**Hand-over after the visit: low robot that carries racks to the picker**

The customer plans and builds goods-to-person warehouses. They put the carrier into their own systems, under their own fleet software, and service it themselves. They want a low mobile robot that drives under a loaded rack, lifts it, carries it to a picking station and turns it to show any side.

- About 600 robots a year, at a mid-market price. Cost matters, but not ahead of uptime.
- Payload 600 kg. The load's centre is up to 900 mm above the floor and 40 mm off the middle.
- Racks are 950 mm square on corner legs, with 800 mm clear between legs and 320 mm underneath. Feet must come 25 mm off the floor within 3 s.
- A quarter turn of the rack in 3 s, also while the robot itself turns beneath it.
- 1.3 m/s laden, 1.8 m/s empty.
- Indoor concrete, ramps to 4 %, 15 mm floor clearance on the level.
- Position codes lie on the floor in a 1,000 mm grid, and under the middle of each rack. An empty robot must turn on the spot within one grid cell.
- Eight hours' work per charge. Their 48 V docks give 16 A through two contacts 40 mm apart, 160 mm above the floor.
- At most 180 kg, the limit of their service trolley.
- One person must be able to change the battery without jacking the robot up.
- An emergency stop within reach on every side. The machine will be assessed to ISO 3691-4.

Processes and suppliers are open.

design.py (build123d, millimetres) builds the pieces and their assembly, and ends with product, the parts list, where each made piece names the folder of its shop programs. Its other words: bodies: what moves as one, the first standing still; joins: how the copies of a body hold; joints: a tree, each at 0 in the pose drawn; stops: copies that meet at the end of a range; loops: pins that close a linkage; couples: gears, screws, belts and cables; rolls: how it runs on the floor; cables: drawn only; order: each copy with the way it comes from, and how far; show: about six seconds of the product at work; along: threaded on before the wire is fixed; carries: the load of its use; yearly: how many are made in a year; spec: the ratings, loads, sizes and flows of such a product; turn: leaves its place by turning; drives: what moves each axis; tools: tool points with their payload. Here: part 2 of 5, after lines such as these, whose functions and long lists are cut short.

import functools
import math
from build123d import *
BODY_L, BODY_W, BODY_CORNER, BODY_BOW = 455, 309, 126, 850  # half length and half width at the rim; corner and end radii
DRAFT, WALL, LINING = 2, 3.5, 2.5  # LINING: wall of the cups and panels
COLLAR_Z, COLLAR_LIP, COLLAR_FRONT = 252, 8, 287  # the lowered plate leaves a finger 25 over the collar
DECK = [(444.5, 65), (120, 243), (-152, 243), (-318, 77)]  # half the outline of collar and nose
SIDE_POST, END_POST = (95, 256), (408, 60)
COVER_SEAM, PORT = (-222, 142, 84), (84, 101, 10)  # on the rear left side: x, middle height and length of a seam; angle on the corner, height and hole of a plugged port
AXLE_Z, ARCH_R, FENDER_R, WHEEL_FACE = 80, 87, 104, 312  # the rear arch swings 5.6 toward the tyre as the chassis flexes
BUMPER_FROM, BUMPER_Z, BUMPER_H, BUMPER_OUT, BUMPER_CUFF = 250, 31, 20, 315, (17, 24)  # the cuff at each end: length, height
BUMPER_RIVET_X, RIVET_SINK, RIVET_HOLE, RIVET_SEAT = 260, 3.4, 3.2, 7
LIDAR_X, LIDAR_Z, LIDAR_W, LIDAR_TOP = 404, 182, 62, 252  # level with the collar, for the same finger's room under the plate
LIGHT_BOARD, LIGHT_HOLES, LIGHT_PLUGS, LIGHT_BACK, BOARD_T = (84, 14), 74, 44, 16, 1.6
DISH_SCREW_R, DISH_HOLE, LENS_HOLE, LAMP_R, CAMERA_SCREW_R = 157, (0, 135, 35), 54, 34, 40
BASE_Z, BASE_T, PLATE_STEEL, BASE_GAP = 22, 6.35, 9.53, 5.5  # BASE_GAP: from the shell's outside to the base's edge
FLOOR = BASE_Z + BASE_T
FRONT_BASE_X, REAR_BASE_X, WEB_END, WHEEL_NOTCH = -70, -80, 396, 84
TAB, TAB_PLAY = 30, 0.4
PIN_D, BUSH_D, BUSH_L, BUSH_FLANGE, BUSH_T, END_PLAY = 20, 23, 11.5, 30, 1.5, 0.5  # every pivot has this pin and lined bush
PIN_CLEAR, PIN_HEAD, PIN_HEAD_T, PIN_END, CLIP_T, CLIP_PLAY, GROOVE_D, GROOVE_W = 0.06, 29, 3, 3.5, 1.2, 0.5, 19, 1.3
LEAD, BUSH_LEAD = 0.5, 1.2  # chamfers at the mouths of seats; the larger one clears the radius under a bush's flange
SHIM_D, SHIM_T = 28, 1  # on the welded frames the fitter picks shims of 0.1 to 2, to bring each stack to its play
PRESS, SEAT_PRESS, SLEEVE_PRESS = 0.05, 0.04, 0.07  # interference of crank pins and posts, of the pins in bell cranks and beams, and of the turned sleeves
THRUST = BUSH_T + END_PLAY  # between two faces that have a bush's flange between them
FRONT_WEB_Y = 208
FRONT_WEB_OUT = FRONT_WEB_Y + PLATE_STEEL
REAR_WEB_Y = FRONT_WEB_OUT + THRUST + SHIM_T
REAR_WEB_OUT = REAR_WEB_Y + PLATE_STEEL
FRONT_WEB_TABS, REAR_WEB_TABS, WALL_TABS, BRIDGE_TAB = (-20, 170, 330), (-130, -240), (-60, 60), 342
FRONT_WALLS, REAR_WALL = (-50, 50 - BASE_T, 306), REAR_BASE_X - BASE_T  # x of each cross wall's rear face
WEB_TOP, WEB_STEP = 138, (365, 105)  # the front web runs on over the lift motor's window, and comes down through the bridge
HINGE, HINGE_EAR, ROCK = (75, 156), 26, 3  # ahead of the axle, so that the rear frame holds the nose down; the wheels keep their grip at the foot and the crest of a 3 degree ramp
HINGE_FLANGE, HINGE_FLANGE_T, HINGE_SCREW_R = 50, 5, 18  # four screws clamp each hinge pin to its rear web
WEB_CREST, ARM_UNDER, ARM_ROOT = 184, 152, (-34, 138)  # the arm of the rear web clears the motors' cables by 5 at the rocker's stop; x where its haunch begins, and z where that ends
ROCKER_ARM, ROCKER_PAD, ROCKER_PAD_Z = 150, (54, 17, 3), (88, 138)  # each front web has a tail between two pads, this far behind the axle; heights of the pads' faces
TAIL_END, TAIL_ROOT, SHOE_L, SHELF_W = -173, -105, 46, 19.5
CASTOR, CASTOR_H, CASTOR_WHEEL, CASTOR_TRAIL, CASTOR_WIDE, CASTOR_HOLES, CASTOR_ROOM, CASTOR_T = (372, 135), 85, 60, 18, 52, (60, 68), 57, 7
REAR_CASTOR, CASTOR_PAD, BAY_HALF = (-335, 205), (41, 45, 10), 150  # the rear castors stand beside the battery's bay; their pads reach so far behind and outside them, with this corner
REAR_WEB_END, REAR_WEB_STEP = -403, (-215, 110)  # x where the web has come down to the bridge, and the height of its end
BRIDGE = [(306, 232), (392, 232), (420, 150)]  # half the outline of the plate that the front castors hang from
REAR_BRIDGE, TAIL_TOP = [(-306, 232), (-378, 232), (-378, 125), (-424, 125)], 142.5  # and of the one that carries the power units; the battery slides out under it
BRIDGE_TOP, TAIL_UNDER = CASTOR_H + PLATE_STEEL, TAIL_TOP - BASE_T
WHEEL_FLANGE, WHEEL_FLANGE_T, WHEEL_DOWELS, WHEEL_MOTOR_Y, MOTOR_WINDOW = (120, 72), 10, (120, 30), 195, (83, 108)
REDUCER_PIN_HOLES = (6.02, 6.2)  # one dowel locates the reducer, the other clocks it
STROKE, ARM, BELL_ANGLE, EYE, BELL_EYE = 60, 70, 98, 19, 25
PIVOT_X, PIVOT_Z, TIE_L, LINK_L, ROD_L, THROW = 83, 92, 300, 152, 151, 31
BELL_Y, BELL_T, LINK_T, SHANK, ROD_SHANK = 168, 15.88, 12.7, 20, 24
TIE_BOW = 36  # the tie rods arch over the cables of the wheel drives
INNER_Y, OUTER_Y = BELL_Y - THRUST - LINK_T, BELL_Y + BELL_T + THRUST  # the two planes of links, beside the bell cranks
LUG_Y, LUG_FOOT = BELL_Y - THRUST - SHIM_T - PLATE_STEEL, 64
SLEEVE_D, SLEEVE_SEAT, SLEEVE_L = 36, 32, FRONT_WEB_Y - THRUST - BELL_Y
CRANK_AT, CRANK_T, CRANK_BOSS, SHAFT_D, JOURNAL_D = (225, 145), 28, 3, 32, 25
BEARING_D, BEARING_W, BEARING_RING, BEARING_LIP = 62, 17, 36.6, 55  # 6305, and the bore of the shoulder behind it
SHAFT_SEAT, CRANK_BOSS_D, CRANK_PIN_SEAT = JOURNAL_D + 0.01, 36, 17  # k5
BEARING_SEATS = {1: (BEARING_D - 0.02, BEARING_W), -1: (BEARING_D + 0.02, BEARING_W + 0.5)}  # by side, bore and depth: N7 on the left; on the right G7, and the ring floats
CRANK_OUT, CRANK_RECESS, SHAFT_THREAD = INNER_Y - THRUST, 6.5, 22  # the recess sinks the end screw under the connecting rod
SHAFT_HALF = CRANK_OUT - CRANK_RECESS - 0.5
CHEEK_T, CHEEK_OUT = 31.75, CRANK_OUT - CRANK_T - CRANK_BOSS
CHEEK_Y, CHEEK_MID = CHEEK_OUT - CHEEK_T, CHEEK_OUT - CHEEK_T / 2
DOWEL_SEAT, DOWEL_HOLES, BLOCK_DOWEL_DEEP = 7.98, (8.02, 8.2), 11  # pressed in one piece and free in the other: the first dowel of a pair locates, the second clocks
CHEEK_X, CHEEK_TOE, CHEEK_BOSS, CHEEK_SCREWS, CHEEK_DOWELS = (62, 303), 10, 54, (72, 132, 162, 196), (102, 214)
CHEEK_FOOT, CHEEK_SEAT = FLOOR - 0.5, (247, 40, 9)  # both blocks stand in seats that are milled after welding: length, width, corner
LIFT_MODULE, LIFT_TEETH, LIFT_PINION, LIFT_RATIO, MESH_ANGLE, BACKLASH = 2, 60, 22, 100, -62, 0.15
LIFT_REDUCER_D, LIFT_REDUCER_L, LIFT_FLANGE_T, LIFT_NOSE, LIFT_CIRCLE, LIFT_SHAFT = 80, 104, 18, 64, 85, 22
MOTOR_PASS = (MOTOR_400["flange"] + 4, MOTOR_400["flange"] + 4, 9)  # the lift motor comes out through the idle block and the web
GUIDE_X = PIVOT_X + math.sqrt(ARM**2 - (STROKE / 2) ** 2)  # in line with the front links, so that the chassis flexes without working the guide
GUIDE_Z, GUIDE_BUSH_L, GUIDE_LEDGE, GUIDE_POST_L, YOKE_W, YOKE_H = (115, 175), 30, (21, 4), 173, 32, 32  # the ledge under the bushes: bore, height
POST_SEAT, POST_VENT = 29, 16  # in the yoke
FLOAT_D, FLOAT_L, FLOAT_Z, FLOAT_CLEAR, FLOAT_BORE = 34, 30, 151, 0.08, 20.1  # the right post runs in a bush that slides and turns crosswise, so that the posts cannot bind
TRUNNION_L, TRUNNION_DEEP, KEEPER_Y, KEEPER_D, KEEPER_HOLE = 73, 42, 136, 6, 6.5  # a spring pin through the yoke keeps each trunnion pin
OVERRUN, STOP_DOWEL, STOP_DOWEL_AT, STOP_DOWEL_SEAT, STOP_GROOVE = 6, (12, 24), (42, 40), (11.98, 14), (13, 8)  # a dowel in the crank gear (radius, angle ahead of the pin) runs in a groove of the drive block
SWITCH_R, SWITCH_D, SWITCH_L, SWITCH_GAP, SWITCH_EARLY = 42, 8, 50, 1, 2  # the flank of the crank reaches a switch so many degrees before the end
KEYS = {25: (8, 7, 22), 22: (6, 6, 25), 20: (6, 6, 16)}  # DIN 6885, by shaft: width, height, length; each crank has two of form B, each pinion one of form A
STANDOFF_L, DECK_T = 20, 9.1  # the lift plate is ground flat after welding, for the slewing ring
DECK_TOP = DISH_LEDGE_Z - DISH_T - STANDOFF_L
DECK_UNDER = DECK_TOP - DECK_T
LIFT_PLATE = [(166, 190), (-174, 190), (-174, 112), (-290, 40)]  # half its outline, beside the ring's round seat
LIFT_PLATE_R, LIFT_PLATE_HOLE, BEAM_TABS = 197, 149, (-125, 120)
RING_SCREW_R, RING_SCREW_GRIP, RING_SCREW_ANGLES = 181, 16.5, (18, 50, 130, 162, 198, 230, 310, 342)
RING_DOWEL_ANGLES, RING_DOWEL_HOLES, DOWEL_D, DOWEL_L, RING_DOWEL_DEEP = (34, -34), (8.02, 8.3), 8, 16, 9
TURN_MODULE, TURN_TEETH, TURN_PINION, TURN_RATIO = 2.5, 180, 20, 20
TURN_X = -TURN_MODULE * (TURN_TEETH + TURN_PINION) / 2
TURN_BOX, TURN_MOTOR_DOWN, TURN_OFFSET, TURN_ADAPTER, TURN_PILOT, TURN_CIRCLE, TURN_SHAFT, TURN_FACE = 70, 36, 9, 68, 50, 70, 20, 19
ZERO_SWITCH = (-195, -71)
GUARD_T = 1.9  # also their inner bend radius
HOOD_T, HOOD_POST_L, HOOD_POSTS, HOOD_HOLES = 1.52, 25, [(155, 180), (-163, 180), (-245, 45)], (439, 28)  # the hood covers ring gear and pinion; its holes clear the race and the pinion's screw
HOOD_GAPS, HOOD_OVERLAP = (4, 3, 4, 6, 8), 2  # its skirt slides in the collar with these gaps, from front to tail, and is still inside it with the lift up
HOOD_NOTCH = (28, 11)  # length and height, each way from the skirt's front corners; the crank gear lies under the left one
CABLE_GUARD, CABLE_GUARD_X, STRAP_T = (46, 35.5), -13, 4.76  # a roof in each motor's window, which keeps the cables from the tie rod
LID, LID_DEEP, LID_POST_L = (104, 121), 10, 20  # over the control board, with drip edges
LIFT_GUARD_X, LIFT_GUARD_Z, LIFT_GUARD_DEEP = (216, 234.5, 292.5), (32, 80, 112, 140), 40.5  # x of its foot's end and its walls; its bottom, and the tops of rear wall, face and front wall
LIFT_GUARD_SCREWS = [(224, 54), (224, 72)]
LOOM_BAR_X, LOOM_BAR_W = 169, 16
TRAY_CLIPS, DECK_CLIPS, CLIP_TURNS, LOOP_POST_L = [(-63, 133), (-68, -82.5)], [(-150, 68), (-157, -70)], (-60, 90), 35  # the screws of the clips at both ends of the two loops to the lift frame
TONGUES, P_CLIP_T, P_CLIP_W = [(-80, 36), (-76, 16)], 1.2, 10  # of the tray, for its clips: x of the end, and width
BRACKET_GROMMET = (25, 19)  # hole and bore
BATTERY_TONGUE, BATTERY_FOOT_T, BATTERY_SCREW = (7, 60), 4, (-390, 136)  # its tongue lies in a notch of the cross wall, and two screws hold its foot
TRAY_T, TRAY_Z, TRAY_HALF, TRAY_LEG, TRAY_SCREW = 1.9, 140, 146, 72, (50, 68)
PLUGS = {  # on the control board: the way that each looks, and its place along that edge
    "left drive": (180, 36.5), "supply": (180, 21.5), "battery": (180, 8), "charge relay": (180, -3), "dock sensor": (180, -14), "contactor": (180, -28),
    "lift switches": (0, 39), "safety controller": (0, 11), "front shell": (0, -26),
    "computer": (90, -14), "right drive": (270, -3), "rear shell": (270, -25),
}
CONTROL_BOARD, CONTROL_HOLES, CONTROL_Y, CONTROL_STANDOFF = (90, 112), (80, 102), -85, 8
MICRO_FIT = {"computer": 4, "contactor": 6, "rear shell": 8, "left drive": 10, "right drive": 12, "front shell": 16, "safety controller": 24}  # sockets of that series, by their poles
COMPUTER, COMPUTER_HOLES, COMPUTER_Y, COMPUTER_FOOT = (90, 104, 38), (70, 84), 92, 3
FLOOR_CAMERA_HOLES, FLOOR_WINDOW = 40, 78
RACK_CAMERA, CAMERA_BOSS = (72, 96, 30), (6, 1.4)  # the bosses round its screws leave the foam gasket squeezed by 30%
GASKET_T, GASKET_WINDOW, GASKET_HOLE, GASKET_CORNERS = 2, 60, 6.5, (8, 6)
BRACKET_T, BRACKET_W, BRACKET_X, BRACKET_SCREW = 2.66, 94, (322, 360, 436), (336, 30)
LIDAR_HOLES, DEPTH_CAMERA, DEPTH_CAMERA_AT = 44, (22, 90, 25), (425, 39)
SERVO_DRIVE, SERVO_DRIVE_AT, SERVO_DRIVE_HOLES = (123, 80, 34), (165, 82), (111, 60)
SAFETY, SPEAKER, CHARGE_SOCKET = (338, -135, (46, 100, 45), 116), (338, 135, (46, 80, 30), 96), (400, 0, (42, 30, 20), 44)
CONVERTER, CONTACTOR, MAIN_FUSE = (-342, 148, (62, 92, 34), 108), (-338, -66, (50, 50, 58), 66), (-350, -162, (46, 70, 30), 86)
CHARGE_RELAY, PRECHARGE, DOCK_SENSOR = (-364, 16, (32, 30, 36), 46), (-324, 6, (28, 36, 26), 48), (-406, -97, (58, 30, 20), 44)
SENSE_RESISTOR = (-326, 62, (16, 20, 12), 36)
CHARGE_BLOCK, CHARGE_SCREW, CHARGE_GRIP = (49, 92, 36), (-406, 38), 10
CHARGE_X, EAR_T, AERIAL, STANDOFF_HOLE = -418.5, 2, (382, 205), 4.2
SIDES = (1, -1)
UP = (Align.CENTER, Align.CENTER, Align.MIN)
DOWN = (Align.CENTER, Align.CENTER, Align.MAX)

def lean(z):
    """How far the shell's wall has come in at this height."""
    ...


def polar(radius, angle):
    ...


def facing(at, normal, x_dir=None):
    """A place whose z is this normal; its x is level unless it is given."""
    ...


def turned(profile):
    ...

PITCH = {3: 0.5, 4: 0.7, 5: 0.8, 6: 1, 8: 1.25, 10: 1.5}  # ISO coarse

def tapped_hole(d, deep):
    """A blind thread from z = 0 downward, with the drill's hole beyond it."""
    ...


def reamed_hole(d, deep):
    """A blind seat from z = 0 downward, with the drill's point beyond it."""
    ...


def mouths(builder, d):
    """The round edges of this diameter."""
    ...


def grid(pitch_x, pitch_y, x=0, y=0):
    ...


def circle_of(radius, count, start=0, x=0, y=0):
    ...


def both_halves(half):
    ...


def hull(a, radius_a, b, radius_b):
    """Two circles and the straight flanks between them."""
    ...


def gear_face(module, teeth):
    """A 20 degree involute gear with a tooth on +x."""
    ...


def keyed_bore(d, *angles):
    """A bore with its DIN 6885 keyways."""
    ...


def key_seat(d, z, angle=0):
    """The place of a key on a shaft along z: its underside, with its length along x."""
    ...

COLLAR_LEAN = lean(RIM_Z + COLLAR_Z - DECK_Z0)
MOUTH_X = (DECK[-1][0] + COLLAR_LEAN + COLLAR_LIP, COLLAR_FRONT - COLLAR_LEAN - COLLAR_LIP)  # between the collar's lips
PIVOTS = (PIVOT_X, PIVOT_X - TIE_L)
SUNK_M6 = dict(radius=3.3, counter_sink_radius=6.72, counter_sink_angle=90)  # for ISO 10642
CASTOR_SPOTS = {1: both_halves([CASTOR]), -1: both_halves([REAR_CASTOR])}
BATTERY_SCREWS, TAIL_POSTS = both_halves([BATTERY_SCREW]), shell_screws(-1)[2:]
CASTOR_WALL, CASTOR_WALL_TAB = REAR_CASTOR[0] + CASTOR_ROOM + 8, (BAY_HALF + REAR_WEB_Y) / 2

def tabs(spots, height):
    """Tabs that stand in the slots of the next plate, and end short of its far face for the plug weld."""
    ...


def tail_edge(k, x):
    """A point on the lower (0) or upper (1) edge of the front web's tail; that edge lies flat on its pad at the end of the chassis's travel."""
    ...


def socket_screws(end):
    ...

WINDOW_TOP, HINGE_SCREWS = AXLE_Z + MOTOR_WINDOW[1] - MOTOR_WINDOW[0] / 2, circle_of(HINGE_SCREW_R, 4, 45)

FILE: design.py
def make_front_web():
    with BuildPart() as web:
        with BuildSketch() as outline:
            Polygon((FRONT_BASE_X, FLOOR), (WEB_END, FLOOR), (WEB_END, CASTOR_H), (WEB_STEP[0], CASTOR_H), WEB_STEP, (BRIDGE[0][0], WEB_TOP), (HINGE[0] + 3 * HINGE_EAR, WEB_TOP),
                    (HINGE[0] + HINGE_EAR, WEB_CREST), (-MOTOR_WINDOW[0] / 2, WEB_CREST), tail_edge(1, TAIL_ROOT), tail_edge(1, TAIL_END), tail_edge(0, TAIL_END), tail_edge(0, FRONT_BASE_X), align=None)
            fillet([v for v in outline.vertices() if v.Y > CASTOR_H and v.X > TAIL_END + 1], 16)
            add(tabs([(x, FLOOR) for x in FRONT_WEB_TABS], BASE_T))
            with Locations((0, AXLE_Z + (MOTOR_WINDOW[1] - MOTOR_WINDOW[0]) / 2)):
                RectangleRounded(*MOTOR_WINDOW, 5, mode=Mode.SUBTRACT)
            with Locations(LIFT_DRIVE_AT):
                RectangleRounded(*MOTOR_PASS, mode=Mode.SUBTRACT)
        extrude(amount=PLATE_STEEL)
        with Locations(HINGE):
            Hole(BUSH_D / 2)
        with Locations((PIVOT_X, PIVOT_Z)):
            Hole(PIN_D / 2)
        chamfer(mouths(web, BUSH_D), BUSH_LEAD)
        chamfer(mouths(web, PIN_D), LEAD)
        with Locations(*grid(*WHEEL_FLANGE, 0, AXLE_Z)):
            Hole(4)  # M8
        for (x, z), d in zip(REDUCER_PINS, REDUCER_PIN_HOLES):
            with Locations((x, AXLE_Z + z)):
                Hole(d / 2)
        with Locations(*grid(*SERVO_DRIVE_HOLES, *SERVO_DRIVE_AT), *socket_screws(1)):
            Hole(2.5)  # M5
    return web.part


REDUCER_PINS = [(s * WHEEL_DOWELS[0] / 2, -WHEEL_DOWELS[1] / 2) for s in SIDES]
SHELF_Z = (ROCKER_PAD_Z[0] - ROCKER_PAD[2] - PLATE_STEEL, ROCKER_PAD_Z[1] + ROCKER_PAD[2])  # undersides


def make_stop_shoe():
    """Doubles the tail where it meets the pads."""
    with BuildPart() as shoe:
        with BuildSketch():
            Polygon(tail_edge(0, TAIL_END), tail_edge(0, TAIL_END + SHOE_L), tail_edge(1, TAIL_END + SHOE_L), tail_edge(1, TAIL_END), align=None)
        extrude(amount=BASE_T)
    return shoe.part


def make_cable_guard():
    """y = 0 is the front web's outer face."""
    with BuildPart() as roof:
        with BuildSketch() as outline:
            Rectangle(*CABLE_GUARD, align=(Align.CENTER, Align.MAX))
            fillet(outline.vertices().group_by(Axis.Y)[0], 5)
        extrude(amount=STRAP_T)
    return roof.part


def make_stop_shelf():
    """Carries a pad; y = 0 is the rear web's inner face."""
    with BuildPart() as shelf:
        with BuildSketch():
            Rectangle(ROCKER_PAD[0], SHELF_W, align=(Align.CENTER, Align.MAX))
            add(tabs([(0, 0)], PLATE_STEEL))
        extrude(amount=PLATE_STEEL)
    return shelf.part


def make_rocker_stop():
    with BuildPart() as pad:
        Box(*ROCKER_PAD, align=UP)
    return pad.part


def make_rear_web():
    """An arm reaches forward to the hinge, and the castor swings in an arch."""
    (x, z), back, arch = HINGE, -ROCKER_ARM - ROCKER_PAD[0] / 2, (REAR_CASTOR[0] - CASTOR_ROOM, REAR_CASTOR[0] + CASTOR_ROOM)
    with BuildPart() as web:
        with BuildSketch() as outline:
            Polygon((REAR_BASE_X, FLOOR), (REAR_BASE_X, ARM_ROOT[1]), (ARM_ROOT[0], ARM_UNDER), (x - 2 * HINGE_EAR, ARM_UNDER), (x - HINGE_EAR / 2, z - HINGE_EAR), (x + HINGE_EAR, z - HINGE_EAR),
                    (x + HINGE_EAR, WEB_CREST), (REAR_BASE_X - 40, WEB_CREST), (back, z + 12), (REAR_WEB_STEP[0], TAIL_UNDER), (arch[0], TAIL_UNDER), (REAR_WEB_END, REAR_WEB_STEP[1]), (REAR_WEB_END, FLOOR),
                    align=None)
            fillet([v for v in outline.vertices() if v.Y > CASTOR_H], 16)
            with Locations((REAR_CASTOR[0], FLOOR)):
                Rectangle(2 * CASTOR_ROOM, 2 * (BRIDGE_TOP - FLOOR), mode=Mode.SUBTRACT)
            add([tabs([(along, FLOOR) for along in REAR_WEB_TABS], BASE_T), tabs([(-BRIDGE_TAB, TAIL_UNDER)], BASE_T)])
            with Locations(*((-ROCKER_ARM, under + PLATE_STEEL / 2) for under in SHELF_Z)):
                Rectangle(TAB + TAB_PLAY, PLATE_STEEL + TAB_PLAY, mode=Mode.SUBTRACT)
        extrude(amount=PLATE_STEEL)
        with Locations(HINGE, (PIVOTS[1], PIVOT_Z)):
            Hole(PIN_D / 2)
        chamfer(mouths(web, PIN_D), LEAD)
        with Locations(HINGE), Locations(*HINGE_SCREWS):
            Hole(3)  # M6
        with Locations(*socket_screws(-1)):
            Hole(2.5)  # M5
    return web.part


def cross_wall(half):
    with BuildPart() as wall:
        with BuildSketch():
            with Locations((0, FLOOR)):
                Rectangle(2 * half, CASTOR_H - FLOOR, align=(Align.CENTER, Align.MIN))
            add(tabs([(y, FLOOR) for y in WALL_TABS], BASE_T))
        extrude(amount=BASE_T)
        if half == FRONT_WEB_Y:
            with Locations(*((s * TRAY_SCREW[0], TRAY_SCREW[1]) for s in SIDES)):
                Hole(2.5)  # M5
    return wall.part


def make_front_cross_wall():
    return cross_wall(FRONT_WEB_Y)


def make_rear_cross_wall():
    with BuildPart() as wall:
        add(cross_wall(REAR_WEB_Y))
        with BuildSketch(), Locations((0, FLOOR)):  # for the battery's tongue
            Rectangle(BATTERY_TONGUE[1] + 2 * TAB_PLAY, 2 * (BATTERY_FOOT_T + TAB_PLAY))
        extrude(amount=BASE_T, mode=Mode.SUBTRACT)
    return wall.part


def make_castor_wall():
    """Props the front of a rear castor's pad."""
    with BuildPart() as wall:
        with BuildSketch():
            with Locations((0, FLOOR)):
                Rectangle(REAR_WEB_Y - BAY_HALF, CASTOR_H - FLOOR, align=(Align.CENTER, Align.MIN))
            add(tabs([(0, FLOOR)], BASE_T))
        extrude(amount=BASE_T)
    return wall.part


def make_castor_pad():
    """The left one, about its castor's axis. It lies on its wall, and reaches out under the web's arch."""
    (behind, outside, corner), front, inside, web = CASTOR_PAD, CASTOR_WALL + 2 * BASE_T - REAR_CASTOR[0], BAY_HALF - REAR_CASTOR[1], REAR_WEB_Y - REAR_CASTOR[1]
    with BuildPart() as pad:
        with BuildSketch() as outline:
            Polygon((-behind, inside), (front, inside), (front, web), (CASTOR_ROOM - TAB_PLAY, web), (behind, outside), (-behind, outside), align=None)
            fillet(outline.vertices().group_by(Axis.X)[0] + outline.vertices().group_by(Axis.Y)[-1].sort_by(Axis.X)[-1:], corner)
        extrude(amount=PLATE_STEEL)
        with GridLocations(*CASTOR_HOLES, 2, 2):
            Hole(4)  # M8
    return pad.part


def make_pivot_lug():
    with BuildPart() as lug:
        with BuildSketch():
            Polygon((-LUG_FOOT / 2, FLOOR), (LUG_FOOT / 2, FLOOR), (EYE + 2, PIVOT_Z), (-EYE - 2, PIVOT_Z), align=None)
            with Locations((0, PIVOT_Z)):
                Circle(EYE + 2)
            add(tabs([(0, FLOOR)], BASE_T))
        extrude(amount=PLATE_STEEL)
        with Locations((0, PIVOT_Z)):
            Hole(PIN_D / 2)
        chamfer(mouths(lug, PIN_D), LEAD)
    return lug.part


def ear_spots(*units):
    return [(x, y + s * pitch / 2) for x, y, _, pitch in units for s in SIDES]


def castor_screws(end):
    return [screw for spot in CASTOR_SPOTS[end] for screw in grid(*CASTOR_HOLES, *spot)]


def bridge(half, thickness, web_y, notch_from, notch_to):
    """The webs stand up through a notch at each side."""
    with BuildPart() as plate:
        with BuildSketch() as outline:
            Polygon(*both_halves(half)[::-1 if half[0][0] > 0 else 1], align=None)
            fillet(outline.vertices(), 6)
            with Locations(*both_halves([((notch_from + notch_to) / 2, web_y + 20 - TAB_PLAY / 2)])):
                Rectangle(notch_to - notch_from + TAB_PLAY, 40, mode=Mode.SUBTRACT)
        extrude(amount=thickness)
    return plate.part


def make_front_bridge():
    with BuildPart() as plate:
        add(bridge(BRIDGE, PLATE_STEEL, FRONT_WEB_Y, BRIDGE[0][0], WEB_STEP[0]))
        with Locations(*castor_screws(1)):
            Hole(4)  # M8
        with BuildSketch(), Locations(*both_halves([(END_POST[0] + 10, END_POST[1])])):  # the shell posts pass here
            SlotOverall(40, 19)
        extrude(amount=PLATE_STEEL, mode=Mode.SUBTRACT)
        with Locations(*ear_spots(*FRONT_UNITS), *both_halves([BRACKET_SCREW])):
            Hole(2.5)  # M5
        with Locations(*both_halves([AERIAL])):
            Hole(3)  # M6
    return plate.part


FRONT_UNITS, REAR_UNITS = (SAFETY, SPEAKER, CHARGE_SOCKET), (CONVERTER, CONTACTOR, MAIN_FUSE, CHARGE_RELAY, PRECHARGE, DOCK_SENSOR, SENSE_RESISTOR)


def make_rear_bridge():
    with BuildPart() as plate:
        add(bridge(REAR_BRIDGE, BASE_T, REAR_WEB_Y, -BRIDGE_TAB - TAB / 2, -BRIDGE_TAB + TAB / 2))
        with Locations(*ear_spots(*REAR_UNITS)):
            Hole(2.5)  # M5
        with Locations(*both_halves([CHARGE_SCREW])):
            Hole(3)  # M6
        with Locations(*(Location(spot, (180, 0, 0)) for spot in TAIL_POSTS)):
            CounterSinkHole(**SUNK_M6)
    return plate.part


# ======== Lift

SWING = math.degrees(math.asin(STROKE / 2 / ARM))  # each way from level


def shifted(at, radius, angle):
    return at[0] + polar(radius, angle)[0], at[1] + polar(radius, angle)[1]


def bearing_of(a, b):
    return math.degrees(math.atan2(b[1] - a[1], b[0] - a[0]))


def crank_angle(swing):
    """Where the cranks stand when the bell cranks' arms are at this angle."""
    top = shifted((PIVOT_X, PIVOT_Z), ARM, BELL_ANGLE + swing)
    span = math.dist(top, CRANK_AT)
    return (bearing_of(CRANK_AT, top) - math.degrees(math.acos((span**2 + THROW**2 - ROD_L**2) / (2 * span * THROW)))) % 360


CRANK_DOWN, CRANK_UP = crank_angle(-SWING), crank_angle(SWING)
CRANK_PIN = shifted(CRANK_AT, THROW, CRANK_DOWN)
TIPS = [shifted((x, PIVOT_Z), ARM, -SWING) for x in PIVOTS]
TOPS = [shifted((x, PIVOT_Z), ARM, BELL_ANGLE - SWING) for x in PIVOTS]
BEAM_Z = TIPS[0][1] + LINK_L
LIFT_DRIVE_AT = shifted(CRANK_AT, LIFT_MODULE * (LIFT_TEETH + LIFT_PINION) / 2, MESH_ANGLE)
LIFT_PINION_TURN = MESH_ANGLE + 180 + 180 / LIFT_PINION - (CRANK_DOWN - MESH_ANGLE) * LIFT_TEETH / LIFT_PINION
CRANK_COVERS = math.degrees(math.acos((SWITCH_R**2 + THROW**2 - EYE**2) / (2 * SWITCH_R * THROW)))  # half the angle of the crank's eye, at the switches' radius
LIFT_SWITCHES = [shifted(CRANK_AT, SWITCH_R, end + way * (CRANK_COVERS - SWITCH_EARLY)) for end, way in ((CRANK_DOWN, -1), (CRANK_UP, 1))]
JOURNAL_L = THRUST + LINK_T + SHIM_T  # from a bell crank's face to the far side of the link's shim
GRIPS = {  # from under a pin's head, or from the middle of a rod pin, to its circlip
    "link": BELL_T + JOURNAL_L,
    "rod": BELL_T / 2 + JOURNAL_L,
    "front": FRONT_WEB_OUT - LUG_Y + SHIM_T,
    "rear": REAR_WEB_OUT - LUG_Y + SHIM_T,
}
PIN_R, SEAT_R, HINGE_PIN_L = (PIN_D - PIN_CLEAR) / 2, (PIN_D + SEAT_PRESS) / 2, REAR_WEB_OUT - FRONT_WEB_Y
PIN_HEAD_PROFILE = [(0, PIN_HEAD_T), (PIN_HEAD / 2 - 0.5, PIN_HEAD_T), (PIN_HEAD / 2, PIN_HEAD_T - 0.5), (PIN_HEAD / 2, 0)]


def grooved_end(kind):
    """Radius and height round the end of a pin that points to -z."""
    r, groove, end = PIN_R, -GRIPS[kind] - CLIP_PLAY, -GRIPS[kind] - CLIP_PLAY - PIN_END
    return [(r, groove), (GROOVE_D / 2, groove), (GROOVE_D / 2, groove - GROOVE_W), (r, groove - GROOVE_W), (r, end + 0.6), (r - 0.6, end), (0, end)]


def make_link_pin():
    """Pressed into a bell crank or beam up to its head; the link runs on its far end."""
    return turned([*PIN_HEAD_PROFILE, (SEAT_R, 0), (SEAT_R, -BELL_T), (PIN_R, -BELL_T), *grooved_end("link")])


def make_rod_pin():
    """Its middle is pressed into the bell crank, and a rod runs on each end."""
    half = [(SEAT_R, -BELL_T / 2), (PIN_R, -BELL_T / 2), *grooved_end("rod")]
    return turned([*((r, -z) for r, z in half[::-1]), *half])


def make_front_pivot_pin():
    return turned([*PIN_HEAD_PROFILE, (PIN_R, 0), *grooved_end("front")])


def make_rear_pivot_pin():
    return turned([*PIN_HEAD_PROFILE, (PIN_R, 0), *grooved_end("rear")])


def make_hinge_pin():
    r, t = HINGE_FLANGE / 2, HINGE_FLANGE_T
    with BuildPart() as pin:
        add(turned([(0, t), (r - 0.5, t), (r, t - 0.5), (r, 0), (PIN_R, 0), (PIN_R, 0.6 - HINGE_PIN_L), (PIN_R - 0.6, -HINGE_PIN_L), (0, -HINGE_PIN_L)]))
        with Locations(*HINGE_SCREWS):
            Hole(3.3)
    return pin.part


TRUNNION_HEAD_Y = OUTER_Y + LINK_T + END_PLAY
KEEPER_Z = KEEPER_Y - TRUNNION_HEAD_Y


def make_trunnion_pin():
    with BuildPart() as pin:
        add(turned([*PIN_HEAD_PROFILE, (PIN_R, 0), (PIN_R, 0.6 - TRUNNION_L), (PIN_R - 0.6, -TRUNNION_L), (0, -TRUNNION_L)]))
        with Locations(facing((0, 0, KEEPER_Z), (1, 0, 0))):
            Hole(KEEPER_HOLE / 2)
    return pin.part


CRANK_PIN_GRIP = JOURNAL_L + CLIP_PLAY


def make_crank_pin():
    """Pressed into the crank up to its shoulder, at z = 0."""
    seat, r, groove, end = (CRANK_PIN_SEAT + PRESS) / 2, PIN_R, CRANK_PIN_GRIP, CRANK_PIN_GRIP + PIN_END
    return turned([(0, -CRANK_T), (seat - 0.6, -CRANK_T), (seat, 0.6 - CRANK_T), (seat, 0), (r, 0), (r, groove), (GROOVE_D / 2, groove), (GROOVE_D / 2, groove + GROOVE_W),
                   (r, groove + GROOVE_W), (r, end - 0.6), (r - 0.6, end), (0, end)])


BELL_ENDS = [(ARM, 0), polar(ARM, BELL_ANGLE)]


def make_bell_crank():
    with BuildPart() as bell:
        with BuildSketch() as outline:
            add([hull((0, 0), BELL_EYE, end, EYE) for end in BELL_ENDS])
            fillet(outline.vertices().sort_by_distance((BELL_EYE, BELL_EYE, 0))[0], 25)
        extrude(amount=BELL_T)
        Hole(SLEEVE_SEAT / 2)
        with Locations(*BELL_ENDS):
            Hole(PIN_D / 2)
        chamfer(mouths(bell, SLEEVE_SEAT) + mouths(bell, PIN_D), LEAD)
    return bell.part


def make_bell_crank_sleeve():
    seat, bore = (SLEEVE_SEAT + SLEEVE_PRESS) / 2, BUSH_D / 2
    return turned([(bore + BUSH_LEAD, 0), (seat - 0.5, 0), (seat, 0.5), (seat, BELL_T), (SLEEVE_D / 2, BELL_T), (SLEEVE_D / 2, SLEEVE_L - 0.5), (SLEEVE_D / 2 - 0.5, SLEEVE_L),
                   (bore + BUSH_LEAD, SLEEVE_L), (bore, SLEEVE_L - BUSH_LEAD), (bore, BUSH_LEAD)])


def make_pivot_spacer():
    with BuildPart() as spacer:
        Cylinder(BUSH_FLANGE / 2, REAR_WEB_Y - FRONT_WEB_Y, align=UP)
        Hole(PIN_D / 2 + 0.25)
    return spacer.part


def link(length, shank, bow=0):
    with BuildPart() as bar:
        with BuildSketch() as outline:
            SlotArc(Edge.make_three_point_arc((0, 0), (length / 2, bow), (length, 0)), shank) if bow else Rectangle(length, shank, align=(Align.MIN, Align.CENTER))
            with Locations((0, 0), (length, 0)):
                Circle(EYE)
            fillet([v for v in outline.vertices() if abs(v.Y) > 1], 15)
        extrude(amount=LINK_T)
        with Locations((0, 0), (length, 0)):
            Hole(BUSH_D / 2)
        chamfer(mouths(bar, BUSH_D), BUSH_LEAD)
    return bar.part


def make_lift_link():
    return link(LINK_L, SHANK)


def make_tie_rod():
    return link(TIE_L, ROD_SHANK, TIE_BOW)


def make_connecting_rod():
    return link(ROD_L, ROD_SHANK)


CRANK_KEY_Z, CRANK_KEYS = SHAFT_HALF - KEYS[JOURNAL_D][2] / 2, (90, 270)


def open_keyway(side, angle):
    """The floor of a crank's keyway, which runs out at the shaft's end."""
    width, _, length = KEYS[JOURNAL_D]
    with BuildSketch(Plane(key_seat(JOURNAL_D, side * CRANK_KEY_Z, angle))) as floor:
        SlotCenterToCenter(length, width)
    return floor.sketch


def make_crankshaft():
    shoulder, seat = CHEEK_OUT - BEARING_W, SHAFT_SEAT / 2
    half = [(SHAFT_D / 2, shoulder), (seat, shoulder), (seat, SHAFT_HALF - 0.6), (seat - 0.6, SHAFT_HALF), (0, SHAFT_HALF)]
    with BuildPart() as shaft:
        add(turned([*((r, -z) for r, z in half[::-1]), *half]))
        for s in SIDES:
            for angle in CRANK_KEYS:
                extrude(open_keyway(s, angle), amount=KEYS[JOURNAL_D][1], mode=Mode.SUBTRACT)
            add(tapped_hole(8, SHAFT_THREAD).moved(facing((0, 0, s * SHAFT_HALF), (0, 0, s))), mode=Mode.SUBTRACT)
    return shaft.part


def crank_from(face):
    """A crank: its outer face is z = 0, its pin lies on +x, and a boss on its back holds the bearing."""
    with BuildPart() as crank:
        extrude(face, amount=-CRANK_T)
        Cylinder(CRANK_BOSS_D / 2, CRANK_T + CRANK_BOSS, align=DOWN)
        Hole(JOURNAL_D / 2)
        chamfer(min(mouths(crank, JOURNAL_D), key=lambda edge: edge.center().Z), LEAD)
        extrude(keyed_bore(JOURNAL_D, *CRANK_KEYS), amount=-CRANK_T - CRANK_BOSS, mode=Mode.SUBTRACT)
        Hole(CRANK_BOSS_D / 2, CRANK_RECESS)
        with Locations((THROW, 0)):
            CounterSinkHole(CRANK_PIN_SEAT / 2, CRANK_PIN_SEAT / 2 + LEAD, counter_sink_angle=90)
    return crank.part


STOP_DOWEL_SPOT = polar(STOP_DOWEL_AT[0], -STOP_DOWEL_AT[1])  # the gear is seen from the robot's left


def make_crank_gear():
    with BuildPart() as gear:
        add(crank_from(gear_face(LIFT_MODULE, LIFT_TEETH)))
        with Locations(Pos(*STOP_DOWEL_SPOT, -CRANK_T) * Rot(180, 0, 0)):
            CounterSinkHole(STOP_DOWEL_SEAT[0] / 2, STOP_DOWEL[0] / 2 + LEAD, STOP_DOWEL_SEAT[1], 90)
    return gear.part


def make_crank():
    return crank_from(hull((0, 0), BELL_EYE, (THROW, 0), EYE))


def pinion(module, teeth, face, bore):
    with BuildPart() as gear:
        extrude(gear_face(module, teeth), amount=face)
        extrude(keyed_bore(bore, 0), amount=face, mode=Mode.SUBTRACT)
    return gear.part


def make_lift_pinion():
    return pinion(LIFT_MODULE, LIFT_PINION, CRANK_T + 1, LIFT_SHAFT)


def make_turn_pinion():
    return pinion(TURN_MODULE, TURN_PINION, TURN_FACE, TURN_SHAFT)


def stop_groove():
    """On the drive block's face; its ends stop the cranks."""
    (radius, ahead), sweep = STOP_DOWEL_AT, CRANK_UP - CRANK_DOWN + 2 * OVERRUN - 2 * math.degrees((STOP_GROOVE[0] - STOP_DOWEL[0]) / 2 / STOP_DOWEL_AT[0])
    with BuildSketch() as groove:
        SlotArc(Edge.make_three_point_arc(*(shifted((-CRANK_AT[0], CRANK_AT[1]), radius, 180 - ahead - (CRANK_UP + CRANK_DOWN + k * sweep) / 2) for k in (-1, 0, 1))), STOP_GROOVE[0])
    return groove.sketch


def cheek(side):
    """Bearing block and guide in one. Its outer face is z = 0; x is mirrored on the left, where that face looks along +y."""
    at = lambda x, z: (-side * x, z)
    on_edge = lambda x, z, way: facing((*at(x, z), -CHEEK_T / 2), (0, way, 0))
    (rear, front), (low, high), (seat, seat_deep), sill = CHEEK_X, GUIDE_Z, BEARING_SEATS[side], 50
    with BuildPart() as block:
        with BuildSketch() as outline:
            corners = [(rear, CHEEK_FOOT), (front - CHEEK_TOE, CHEEK_FOOT), (front, CHEEK_FOOT + CHEEK_TOE), (front, low), CRANK_AT, (CRANK_AT[0], high), (GUIDE_X - 24, high), (rear, FLOOR + 40)]
            Polygon(*(at(*c) for c in corners[::-side]), align=None)
            with Locations(at(*CRANK_AT)):
                Circle(CHEEK_BOSS)
            fillet([v for v in outline.vertices() if sill < v.Y < high - 1 and len([e for e in outline.edges() if e.geom_type == GeomType.LINE and e.distance_to(v) < 1e-4])], 10)
            with Locations(at(GUIDE_X + 3, sill)):  # the guide post runs down into this window
                RectangleRounded(68, low - GUIDE_LEDGE[1] - sill, 9, align=(Align.CENTER, Align.MIN), mode=Mode.SUBTRACT)
        extrude(amount=-CHEEK_T)
        with Locations(at(*CRANK_AT)):
            CounterBoreHole(BEARING_LIP / 2, seat / 2, seat_deep)
        chamfer(max(mouths(block, seat), key=lambda edge: edge.center().Z), LEAD)
        with Locations(on_edge(GUIDE_X, high, 1)):
            CounterSinkHole(BUSH_D / 2, BUSH_D / 2 + LEAD, high - low + (GUIDE_LEDGE[1] + 1) * (side < 0), 90)
            Hole(GUIDE_LEDGE[0] / 2, high - low + GUIDE_LEDGE[1] + 1)
        add([tapped_hole(6, 13).moved(on_edge(x, CHEEK_FOOT, -1)) for x in CHEEK_SCREWS], mode=Mode.SUBTRACT)
        add([reamed_hole(DOWEL_SEAT, BLOCK_DOWEL_DEEP).moved(on_edge(x, CHEEK_FOOT, -1)) for x in CHEEK_DOWELS], mode=Mode.SUBTRACT)
        add(tapped_hole(5, 10).moved(on_edge(LOOM_BAR_X, high, 1)), mode=Mode.SUBTRACT)
        if side > 0:
            add([tapped_hole(4, 8).moved(Pos(*at(*spot))) for spot in LIFT_GUARD_SCREWS], mode=Mode.SUBTRACT)
            extrude(stop_groove(), amount=-STOP_GROOVE[1], mode=Mode.SUBTRACT)
            with Locations(at(*LIFT_DRIVE_AT)):
                Hole(LIFT_NOSE / 2 + 0.02)
                with PolarLocations(LIFT_CIRCLE / 2, 4, 45):
                    CounterBoreHole(3.3, 5.5, CHEEK_T - 12)
        else:
            with BuildSketch(), Locations(at(*LIFT_DRIVE_AT)):
                RectangleRounded(*MOTOR_PASS)
            extrude(amount=-CHEEK_T, mode=Mode.SUBTRACT)
            with Locations(at(GUIDE_X, FLOAT_Z)):
                CounterSinkHole(FLOAT_D / 2, FLOAT_D / 2 + LEAD, counter_sink_angle=90)
            with Locations(*(at(*spot) for spot in LIFT_SWITCHES)):
                Hole(SWITCH_D / 2)  # M8 x 1
    return block.part


def make_drive_bearing_block():
    return cheek(1)


def make_idle_bearing_block():
    return cheek(-1)


def make_guide_post():
    r = PIN_D / 2  # h6, as the shafting is sold
    return turned([(0, 0), (r - 0.8, 0), (r, 0.8), (r, GUIDE_POST_L - 0.8), (r - 0.8, GUIDE_POST_L), (0, GUIDE_POST_L)])


def make_floating_bush():
    r, half = (FLOAT_D - FLOAT_CLEAR) / 2, FLOAT_L / 2
    with BuildPart() as bush:
        add(turned([(0, -half), (r - LEAD, -half), (r, LEAD - half), (r, half - LEAD), (r - LEAD, half), (0, half)]))
        with Locations(facing((0, 0, 0), (0, 1, 0))):
            Hole(FLOAT_BORE / 2)
    return bush.part


YOKE_HALF = BELL_Y - THRUST


def make_guide_yoke():
    seat = (PIN_D - PRESS) / 2
    with BuildPart() as yoke:
        Box(YOKE_W, 2 * YOKE_HALF, YOKE_H)
        with Locations(*(facing((0, s * CHEEK_MID, -YOKE_H / 2), (0, 0, -1)) for s in SIDES)):
            CounterSinkHole(seat, seat + LEAD, POST_SEAT, 90)
            Hole(POST_VENT / 2)
        with Locations(*(facing((0, s * YOKE_HALF, 0), (0, s, 0)) for s in SIDES)):
            CounterSinkHole(PIN_D / 2, PIN_D / 2 + LEAD, TRUNNION_DEEP, 90)
        with Locations(*(facing((0, s * KEEPER_Y, 0), (1, 0, 0)) for s in SIDES)):
            Hole(KEEPER_D / 2)
    return yoke.part

def make_lift_beam():
    ends = [x for x, _ in TIPS]
    with BuildPart() as beam:
        with BuildSketch() as outline:
            with Locations((sum(ends) / 2, DECK_UNDER)):
                Rectangle(TIE_L + 2 * EYE, DECK_UNDER - BEAM_Z + EYE + 2, align=(Align.CENTER, Align.MAX))
            fillet(outline.vertices().group_by(Axis.Y)[0], EYE)
            add(tabs([(x, DECK_UNDER) for x in BEAM_TABS], PLATE_STEEL - 3))
        extrude(amount=BELL_T)
        with Locations((ends[1], BEAM_Z)):
            Hole(PIN_D / 2)
        with Locations((GUIDE_X, BEAM_Z)):
            Hole(BUSH_D / 2)
        chamfer(mouths(beam, PIN_D), LEAD)
        chamfer(mouths(beam, BUSH_D), BUSH_LEAD)
    return beam.part


RING_SCREWS, RING_DOWELS = ([polar(RING_SCREW_R, angle) for angle in angles] for angles in (RING_SCREW_ANGLES, RING_DOWEL_ANGLES))
TURN_SCREWS = circle_of(TURN_CIRCLE / 2, 4, 45, TURN_X)
DECK_M4 = [*circle_of(DISH_SCREW_R, 4), *both_halves(HOOD_POSTS), *DECK_CLIPS]


def make_lift_plate():
    with BuildPart() as plate:
        with BuildSketch() as outline:
            Polygon(*both_halves(LIFT_PLATE), align=None)
            fillet(outline.vertices(), 12)
            Circle(LIFT_PLATE_R)
            Circle(LIFT_PLATE_HOLE, mode=Mode.SUBTRACT)
            with Locations(*((x, s * (BELL_Y + 20 - TAB_PLAY / 2)) for x in BEAM_TABS for s in SIDES)):
                Rectangle(TAB + TAB_PLAY, 40, mode=Mode.SUBTRACT)
        extrude(amount=DECK_T)
        with Locations(*RING_SCREWS):
            Hole(4)  # M8
        with Locations(ZERO_SWITCH):
            Hole(SWITCH_D / 2)  # M8 x 1
        with Locations(*DECK_M4):
            Hole(2)
        for spot, d in zip(RING_DOWELS, RING_DOWEL_HOLES):
            with Locations(spot):
                Hole(d / 2)
        with Locations((TURN_X, 0)):
            Hole(TURN_PILOT / 2 + 0.02)
        with Locations(*TURN_SCREWS):
            Hole(2.9)
    return plate.part


# ======== Guards, trays, brackets and boards

def folded(outside, t):
    """The section of a strip with square bends; its metal lies left of this line, and its inner radii are one thickness."""
    points = [Vector(p) for p in outside]
    lefts = [Vector(0, 0, t).cross((b - a).normalized()) for a, b in zip(points, points[1:])]
    inside = [p + (a if a is b else a + b) for p, a, b in zip(points, [lefts[0], *lefts], [*lefts, lefts[-1]])]
    with BuildSketch() as section:
        Polygon(*((p.X, p.Y) for p in (*points, *inside[::-1])), align=None)
        for p, q, a, b in zip(points[1:], inside[1:], lefts, lefts[1:]):
            for corner, radius in zip((p, q), (2 * t, t) if a.cross(b).Z > 0 else (t, 2 * t)):
                fillet(section.vertices().sort_by_distance(corner)[0], radius)
    return section.sketch.face()


def flap_places(corners, t):
    """For each side of a counter-clockwise outline: a place at its middle with y outward, and the flap's length, which leaves a relief at both corners."""
    points = [Vector(corner) for corner in corners]
    sides = [b - a for a, b in zip(points, points[1:] + points[:1])]
    found = []
    for start, before, side, after in zip(points, sides[-1:] + sides, sides, sides[1:] + sides[:1]):
        first_cut, last_cut = (2 * t * math.tan(math.radians(side.get_angle(other)) / 2) + t / 2 for other in (before, after))
        along = side.normalized()
        found.append((Plane(start + along * (side.length + first_cut - last_cut) / 2, -along, (0, 0, 1)).location, side.length - first_cut - last_cut))
    return found


def cover_top(corners, t):
    """The flat of a cover, inside its bends."""
    with BuildSketch() as top:
        Polygon(*corners, align=None)
        offset(amount=-2 * t, kind=Kind.INTERSECTION)
    return top.sketch


def cover(corners, deep, t):
    """A sheet with a flap folded down from each side of this outline; z = 0 is its underside."""
    with BuildPart() as sheet:
        extrude(cover_top(corners, t), amount=t)
        for place, length in flap_places(corners, t):
            section = Plane.YZ * folded([(0, t - deep), (0, t), (-3 * t, t)], t)
            extrude(section.moved(place), amount=length / 2, both=True)
    return sheet.part


def hood_outline():
    """It follows the collar's mouth."""
    front, *gaps, tail = HOOD_GAPS
    sides = [(Vector(a), (Vector(b) - a).normalized(), COLLAR_LEAN + WALL + gap) for a, b, gap in zip(DECK, DECK[1:], gaps)]
    lines = [Axis((MOUTH_X[1] - front, 0, 0), (0, 1, 0)), *(Axis(a + Vector(0, 0, inset).cross(way), way) for a, way, inset in sides), Axis((MOUTH_X[0] + tail, 0, 0), (0, 1, 0))]
    return both_halves([tuple(one.intersect(other))[:2] for one, other in zip(lines, lines[1:])])


HOOD, HOOD_Z = hood_outline(), DECK_TOP + HOOD_POST_L
HOOD_DEEP = HOOD_Z + HOOD_T - (COLLAR_Z - STROKE - HOOD_OVERLAP)


def make_ring_hood():
    with BuildPart() as hood:
        add(cover(HOOD, HOOD_DEEP, HOOD_T))
        with Locations(*((*corner, HOOD_T - HOOD_DEEP) for corner in (HOOD[0], HOOD[-1]))):
            Cylinder(*HOOD_NOTCH, align=UP, mode=Mode.SUBTRACT)
        for spot, d in zip(((0, 0), (TURN_X, 0)), HOOD_HOLES):
            with Locations(spot):
                Hole(d / 2)
        with Locations(*both_halves(HOOD_POSTS)):
            Hole(2.25)
    return hood.part


LID_OUTLINE = both_halves([(LID[0] / 2, LID[1] / 2), (-LID[0] / 2, LID[1] / 2)])


def make_board_lid():
    with BuildPart() as lid:
        add(cover(LID_OUTLINE, LID_DEEP, HOOD_T))
        with GridLocations(*CONTROL_HOLES, 2, 2):
            Hole(1.7)
    return lid.part


def make_camera_gasket():
    with BuildPart() as gasket:
        with BuildSketch():
            RectangleRounded(*RACK_CAMERA[:2], GASKET_CORNERS[0])
            RectangleRounded(GASKET_WINDOW, GASKET_WINDOW, GASKET_CORNERS[1], mode=Mode.SUBTRACT)
            with PolarLocations(CAMERA_SCREW_R, 2, 90):
                Circle(GASKET_HOLE / 2, mode=Mode.SUBTRACT)
        extrude(amount=-GASKET_T)
    return gasket.part


def lift_guard_outline(foot, step, slope, end):
    """Seen on its face, with x as on the drive block: low beside the crank gear, high in front of it."""
    bottom, low, middle, high = LIFT_GUARD_Z
    return [(-x, y) for x, y in ((foot, bottom), (foot, low), (step, low), (step, middle), (slope - 25, middle), (slope, high), (end, high), (end, bottom))]


LIFT_GUARD_STEP, LIFT_GUARD_SLOPE = LIFT_GUARD_X[1] + 2 * GUARD_T + 2, LIFT_GUARD_X[2] - 2 * GUARD_T - 2


def make_lift_guard():
    """Round the lift pinion and its mesh; z = 0 is the drive block's face."""
    (foot, rear, front), deep, t = LIFT_GUARD_X, LIFT_GUARD_DEEP, GUARD_T
    with BuildPart() as guard:
        extrude(Plane.XZ * folded([(-foot, t), (-rear, t), (-rear, deep), (-front, deep), (-front, 2)], t), amount=LIFT_GUARD_Z[-1], dir=(0, 1, 0))
        with BuildSketch():
            Polygon(*lift_guard_outline(foot, LIFT_GUARD_STEP, LIFT_GUARD_SLOPE, front), align=None)
        extrude(amount=deep, dir=(0, 0, 1), mode=Mode.INTERSECT)
        with Locations(*((-x, y) for x, y in LIFT_GUARD_SCREWS)):
            Hole(2.25)
    return guard.part


def make_loom_bar():
    """The cables to the nose are tied to it, clear of the crankshaft and the yoke."""
    with BuildPart() as bar:
        with BuildSketch():
            RectangleRounded(LOOM_BAR_W, 2 * CHEEK_MID + 24, 4)
            with GridLocations(0, 24, 1, 7):
                SlotOverall(14, 5, rotation=90, mode=Mode.SUBTRACT)
        extrude(amount=STRAP_T)
        with GridLocations(0, 2 * CHEEK_MID, 1, 2):
            Hole(2.75)
    return bar.part


TRAY_OUT = -FRONT_WALLS[0] + TRAY_T
TRAY_FOOT = TRAY_SCREW[1] - 12
STANDOFFS = grid(*CONTROL_HOLES, 0, CONTROL_Y) + grid(*COMPUTER_HOLES, 0, COMPUTER_Y)


def make_electronics_tray():
    with BuildPart() as tray:
        with BuildSketch(Plane.XZ) as section:
            for inset, mode in ((0, Mode.ADD), (TRAY_T, Mode.SUBTRACT)):
                with Locations((0, TRAY_T - inset)):
                    RectangleRounded(2 * (TRAY_OUT - inset), 200, 2 * TRAY_T - inset, align=(Align.CENTER, Align.MAX), mode=mode)
            with Locations((0, TRAY_FOOT - TRAY_Z)):
                Rectangle(200, 200, align=(Align.CENTER, Align.MAX), mode=Mode.SUBTRACT)
        extrude(amount=TRAY_LEG, both=True)
        with BuildSketch():
            RectangleRounded(2 * (TRAY_OUT - 2 * TRAY_T - 1), 2 * TRAY_HALF, 5)
            for (x, width), (_, y) in zip(TONGUES, TRAY_CLIPS):
                with Locations((x, y)):
                    RectangleRounded(-x, width, 5, align=(Align.MIN, Align.CENTER))
        extrude(amount=TRAY_T)
        with Locations(*(facing((0, s * TRAY_SCREW[0], TRAY_SCREW[1] - TRAY_Z), (1, 0, 0)) for s in SIDES)):
            Hole(3)
        with Locations(*STANDOFFS):
            Hole(STANDOFF_HOLE / 2)
        with Locations(*TRAY_CLIPS, *grid(FLOOR_CAMERA_HOLES, FLOOR_CAMERA_HOLES)):
            Hole(2.25)
        Hole(9)  # for the floor camera's lead
    return tray.part


LIDAR_SCREWS = grid(LIDAR_HOLES / 2, LIDAR_HOLES, LIDAR_X - 12)
BRACKET_HOLES = [*((spot, 3.4) for spot in (*LIDAR_SCREWS, *((DEPTH_CAMERA_AT[0], s * DEPTH_CAMERA_AT[1]) for s in SIDES))), ((LIDAR_X - 12, 0), 16)]
BRACKET_WINDOW = (28, BRACKET_GROMMET[0])  # for the leads: under the top, and across


def make_lidar_bracket():
    (back, riser, front), t, high = BRACKET_X, BRACKET_T, LIDAR_Z - BRIDGE_TOP
    with BuildPart() as bracket:
        with BuildSketch(Plane.XZ) as section:
            Polygon((back, 0), (riser + t, 0), (riser + t, high - t), (front, high - t), (front, high), (riser, high), (riser, t), (back, t), align=None)
            for corner, radius in (((riser + t, 0), 2 * t), ((riser, t), t), ((riser, high), 2 * t), ((riser + t, high - t), t)):
                fillet(section.vertices().sort_by_distance((*corner, 0))[0], radius)
        extrude(amount=BRACKET_W / 2, both=True)
        with Locations(*((BRACKET_SCREW[0], s * BRACKET_SCREW[1]) for s in SIDES)):
            Hole(2.75)
        for spot, d in BRACKET_HOLES:
            with Locations(spot):
                Hole(d / 2)
        with Locations(facing((riser, 0, high - BRACKET_WINDOW[0]), (1, 0, 0))):
            Hole(BRACKET_WINDOW[1] / 2, 10)
    return bracket.part


def plug_spot(name):
    """On the control board, 5 in from its edge."""
    angle, along = PLUGS[name]
    x, y = (round(v) * (size / 2 - 5) for v, size in zip(polar(1, angle), CONTROL_BOARD))
    return (x, along) if x else (along, y)


def peg_spots(name):
    """A Micro-Fit socket snaps into the board with one peg, or from eight poles with two."""
    apart = 1.5 * MICRO_FIT[name] - 7.3
    return [shifted(plug_spot(name), s * apart / 2, PLUGS[name][0] + 90) for s in SIDES] if apart > 3 else [plug_spot(name)]


def make_control_board():
    with BuildPart() as board:
        with BuildSketch():
            RectangleRounded(*CONTROL_BOARD, 3)
        extrude(amount=BOARD_T)
        with GridLocations(*CONTROL_HOLES, 2, 2):
            Hole(1.6)
        with Locations(*(spot for name in MICRO_FIT for spot in peg_spots(name))):
            Hole(1.5)
    return board.part


def make_light_board():
    with BuildPart() as board:
        with BuildSketch():
            RectangleRounded(*LIGHT_BOARD, 3)
        extrude(amount=BOARD_T)
        with GridLocations(LIGHT_HOLES, 0, 2, 1):
            Hole(1.6)
    return board.part


# ======== Standard parts

CAP_HEADS = {3: (5.5, 2.5), 4: (7, 3), 5: (8.5, 4), 6: (10, 5), 8: (13, 6)}  # ISO 4762: head, key
BUTTON_HEADS = {3: (5.7, 1.65, 2), 4: (7.6, 2.2, 2.5), 5: (9.5, 2.75, 3), 6: (10.5, 3.3, 4), 8: (14, 4.4, 5), 10: (17.5, 5.5, 6)}  # ISO 7380: head, height, key


def socket_screw(head, top, across, deep, d, length):
    tip = min(0.12 * d, 0.6)
    with BuildPart() as screw:
        add(turned([*head, (d / 2, tip - length), (d / 2 - tip, -length), (0, -length)]))
        with BuildSketch(Plane.XY.offset(top)):
            RegularPolygon(across / 2, 6, major_radius=False)
        extrude(amount=-deep, mode=Mode.SUBTRACT)
    return screw.part


def cap_screw(d, length):
    r, across = CAP_HEADS[d][0] / 2, CAP_HEADS[d][1]
    return socket_screw([(0, d), (r - 0.08 * d, d), (r, 0.92 * d), (r, 0), (d / 2, 0)], d, across, 0.55 * d, d, length)


def button_screw(d, length):
    head, high, across = BUTTON_HEADS[d]
    return socket_screw([(0, high), (0.62 * across, high), (0.37 * head, 0.66 * high), (head / 2, 0.15 * high), (head / 2, 0), (d / 2, 0)], high, across, 0.6 * high, d, length)


def sunk_screw_m6(length):
    return socket_screw([(0, 0), (6.7, 0), (3, -3.7)], 0, 4, 2.6, 6, length)


def make_spring_pin():
    with BuildPart() as pin:
        add(rod(KEEPER_D, 0, YOKE_W))
        Hole(KEEPER_D / 2 - 1.2)
        Box(KEEPER_D, 0.6, YOKE_W, align=(Align.MIN, Align.CENTER, Align.MIN), mode=Mode.SUBTRACT)
    return pin.part


def make_tapping_screw():
    with BuildPart() as screw:
        add(turned([(0, 2.4), (1.8, 2.4), (2.75, 1.3), (2.75, 0), (1.45, 0), (1.45, -7.2), (0.3, -9.5), (0, -9.5)]))
        with Locations((0, 0, 2.4)):
            Box(3, 0.7, 2.6, mode=Mode.SUBTRACT)
            Box(0.7, 3, 2.6, mode=Mode.SUBTRACT)
    return screw.part


def ring(bore, outside, height):
    with BuildPart() as part:
        Cylinder(outside / 2, height, align=UP)
        Hole(bore / 2)
    return part.part


def ball_race(wall, grow=0):
    """One ring of a ball bearing; the balls are a ridge on the inner one."""
    r, middle = BEARING_RING / 2 + grow, BEARING_W / 2
    return turned([(wall / 2, 0), (r, 0), (r, middle - 5), (r + 5, middle), (r, middle + 5), (r, BEARING_W), (wall / 2, BEARING_W)])


def hex_nut(d, across, height):
    with BuildPart() as nut:
        with BuildSketch():
            RegularPolygon(across / 2, 6, major_radius=False)
            Circle(d / 2, mode=Mode.SUBTRACT)
        extrude(amount=height)
    return nut.part


def lock_nut(d, across, height, collar):
    with BuildPart() as nut:
        add(hex_nut(d, across, height))
        add(turned([(d / 2, height), (0.47 * across, height), (0.4 * across, height + collar), (d / 2, height + collar)]))
    return nut.part


RIVET_GRIP = BUMPER_OUT - RIVET_SINK - (BODY_W - lean(BUMPER_Z) - WALL)


def make_bumper_rivet():
    """As set; the stub of its mandrel is part of it."""
    back = -RIVET_GRIP - 0.06
    return turned([(0, 0.4), (1, 0.4), (1, 1.3), (2, 1.05), (3.15, 0.45), (3.15, 0), (1.5, 0), (1.5, back), (2.15, back), (2.15, back - 1.5), (1.4, back - 4), (0, back - 4)])


def grommet(hole, bore, panel):
    """The panel lies under z = 0."""
    r, out = hole / 2, hole / 2 + 2.5
    with BuildPart() as part:
        add(turned([(bore / 2, 2), (out, 2), (out, 0), (r, 0), (r, -panel), (out, -panel), (out, -panel - 2), (bore / 2, -panel - 2)]))
        fillet([e for k in (0, -1) for e in part.edges().group_by(Axis.Z)[k].filter_by(GeomType.CIRCLE)], 0.8)
    return part.part


def make_port_plug():
    """The wall lies under z = 0."""
    r, back = PORT[2] / 2 - 0.2, -WALL - 0.4
    return turned([(0, 2), (r, 1.8), (r + 2.2, 1), (r + 2.2, 0.2), (r, 0.2), (r, back), (r + 1, back), (r - 0.6, back - 2.5), (0, back - 2.5)])


def clip_axis(d):
    """Where a P-clip holds its cable, from the foot of its screw."""
    return -8 - d / 2, d / 2 + P_CLIP_T


def p_clip(d):
    """The cable runs along y; the screw is on the z axis."""
    (x, z), t = clip_axis(d), P_CLIP_T
    with BuildPart() as clip:
        with BuildSketch(Plane.XZ):
            with Locations((x, 0)):
                Rectangle(5 - x, 2 * t, align=Align.MIN)
            with Locations((x, z)):
                Circle(z)
                Circle(d / 2, mode=Mode.SUBTRACT)
        extrude(amount=P_CLIP_W / 2, both=True)
        Hole(2.2)
    return clip.part


def rod(d, low, high):
    return turned([(0, low), (d / 2 - 0.6, low), (d / 2, low + 0.6), (d / 2, high - 0.6), (d / 2 - 0.6, high), (0, high)])


def key(shaft, form="A"):
    width, height, length = KEYS[shaft]
    with BuildPart() as part:
        with BuildSketch():
            SlotOverall(length, width) if form == "A" else Rectangle(length, width)
        extrude(amount=height)
    return part.part


def make_flanged_bush():
    low = BUSH_T - BUSH_L
    with BuildPart() as bush:
        add(turned([(PIN_D / 2, BUSH_T), (BUSH_FLANGE / 2, BUSH_T), (BUSH_FLANGE / 2, 0), (BUSH_D / 2, 0), (BUSH_D / 2, low + 0.6), (BUSH_D / 2 - 0.3, low), (PIN_D / 2, low)]))
        fillet([max(mouths(bush, d), key=lambda edge: edge.center().Z) for d in (PIN_D, BUSH_D)], BUSH_T)  # the flange is rolled out of the wall
    return bush.part


EXTERNAL_CIRCLIP_T = 1.2  # ring thickness
EXTERNAL_CIRCLIP_LUG = 4  # height of the lugs, across the ring
EXTERNAL_CIRCLIP_B = 2.6  # ring's width opposite the gap
EXTERNAL_CIRCLIP_HOLE = 2  # plier holes
EXTERNAL_CIRCLIP_WIDE = 4  # width of a lug, along the ring
EXTERNAL_CIRCLIP_GROOVE = 19  # groove diameter
EXTERNAL_CIRCLIP_GAP = 3.6  # gap between the lugs, fitted


def make_external_circlip_ring():
    inner = EXTERNAL_CIRCLIP_GROOVE / 2  # it sits on the groove's floor
    across = EXTERNAL_CIRCLIP_GAP / 2 + EXTERNAL_CIRCLIP_WIDE / 2  # from the middle to a plier hole
    with BuildPart() as ring:
        with BuildSketch() as flat:
            with Locations((0, 0.2 * EXTERNAL_CIRCLIP_B)):
                Circle(inner + 0.8 * EXTERNAL_CIRCLIP_B)  # off centre: the ring thins towards its lugs
            with Locations((-across, -0.6 * inner), (across, -0.6 * inner)):
                Rectangle(EXTERNAL_CIRCLIP_WIDE, inner + EXTERNAL_CIRCLIP_LUG, align=(Align.CENTER, Align.MAX))
            Circle(inner + EXTERNAL_CIRCLIP_LUG, mode=Mode.INTERSECT)
            Circle(inner, mode=Mode.SUBTRACT)
            Rectangle(EXTERNAL_CIRCLIP_GAP, inner + 2 * EXTERNAL_CIRCLIP_LUG, align=(Align.CENTER, Align.MAX), mode=Mode.SUBTRACT)
            fillet(flat.vertices(), 0.15 * EXTERNAL_CIRCLIP_B)
            down = math.sqrt((inner + EXTERNAL_CIRCLIP_LUG - EXTERNAL_CIRCLIP_HOLE) ** 2 - across**2)
            with Locations((-across, -down), (across, -down)):
                Circle(EXTERNAL_CIRCLIP_HOLE / 2, mode=Mode.SUBTRACT)  # for the pliers
        extrude(amount=EXTERNAL_CIRCLIP_T)
    return ring.part


STANDOFF_SIZES = {3: (5.5, 6, 8), 4: (7, 8, 8)}  # by thread: across flats, length of the stud, depth of the female thread


def hexagon_standoff(length, d=4):
    (across, stud, deep), pitch = STANDOFF_SIZES[d], PITCH[d]
    with BuildPart() as standoff:
        Cylinder(0.59 * across, length, align=UP)
        chamfer(standoff.edges().filter_by(GeomType.CIRCLE), 0.08 * across)  # turned ends, which cut the hexagon's corners
        with BuildSketch():
            RegularPolygon(across / 2, 6, major_radius=False, rotation=30)
        extrude(amount=length, mode=Mode.INTERSECT)
        with Locations((0, 0, length)):
            Cylinder(d / 2, deep, align=DOWN, mode=Mode.SUBTRACT)  # female thread, at its major diameter
        Cylinder(d / 2 - 0.65 * pitch, 1.5 * pitch, align=DOWN)  # undercut
        with Locations((0, 0, -1.5 * pitch)):
            Cylinder(d / 2, stud - 1.5 * pitch, align=DOWN)  # stud
        chamfer(standoff.edges().group_by(Axis.Z)[0], 0.6 * pitch)
    return standoff.part


# ======== Bought units

def bolt_circle(motor):
    return circle_of(motor["circle"] / 2, 4, 45)
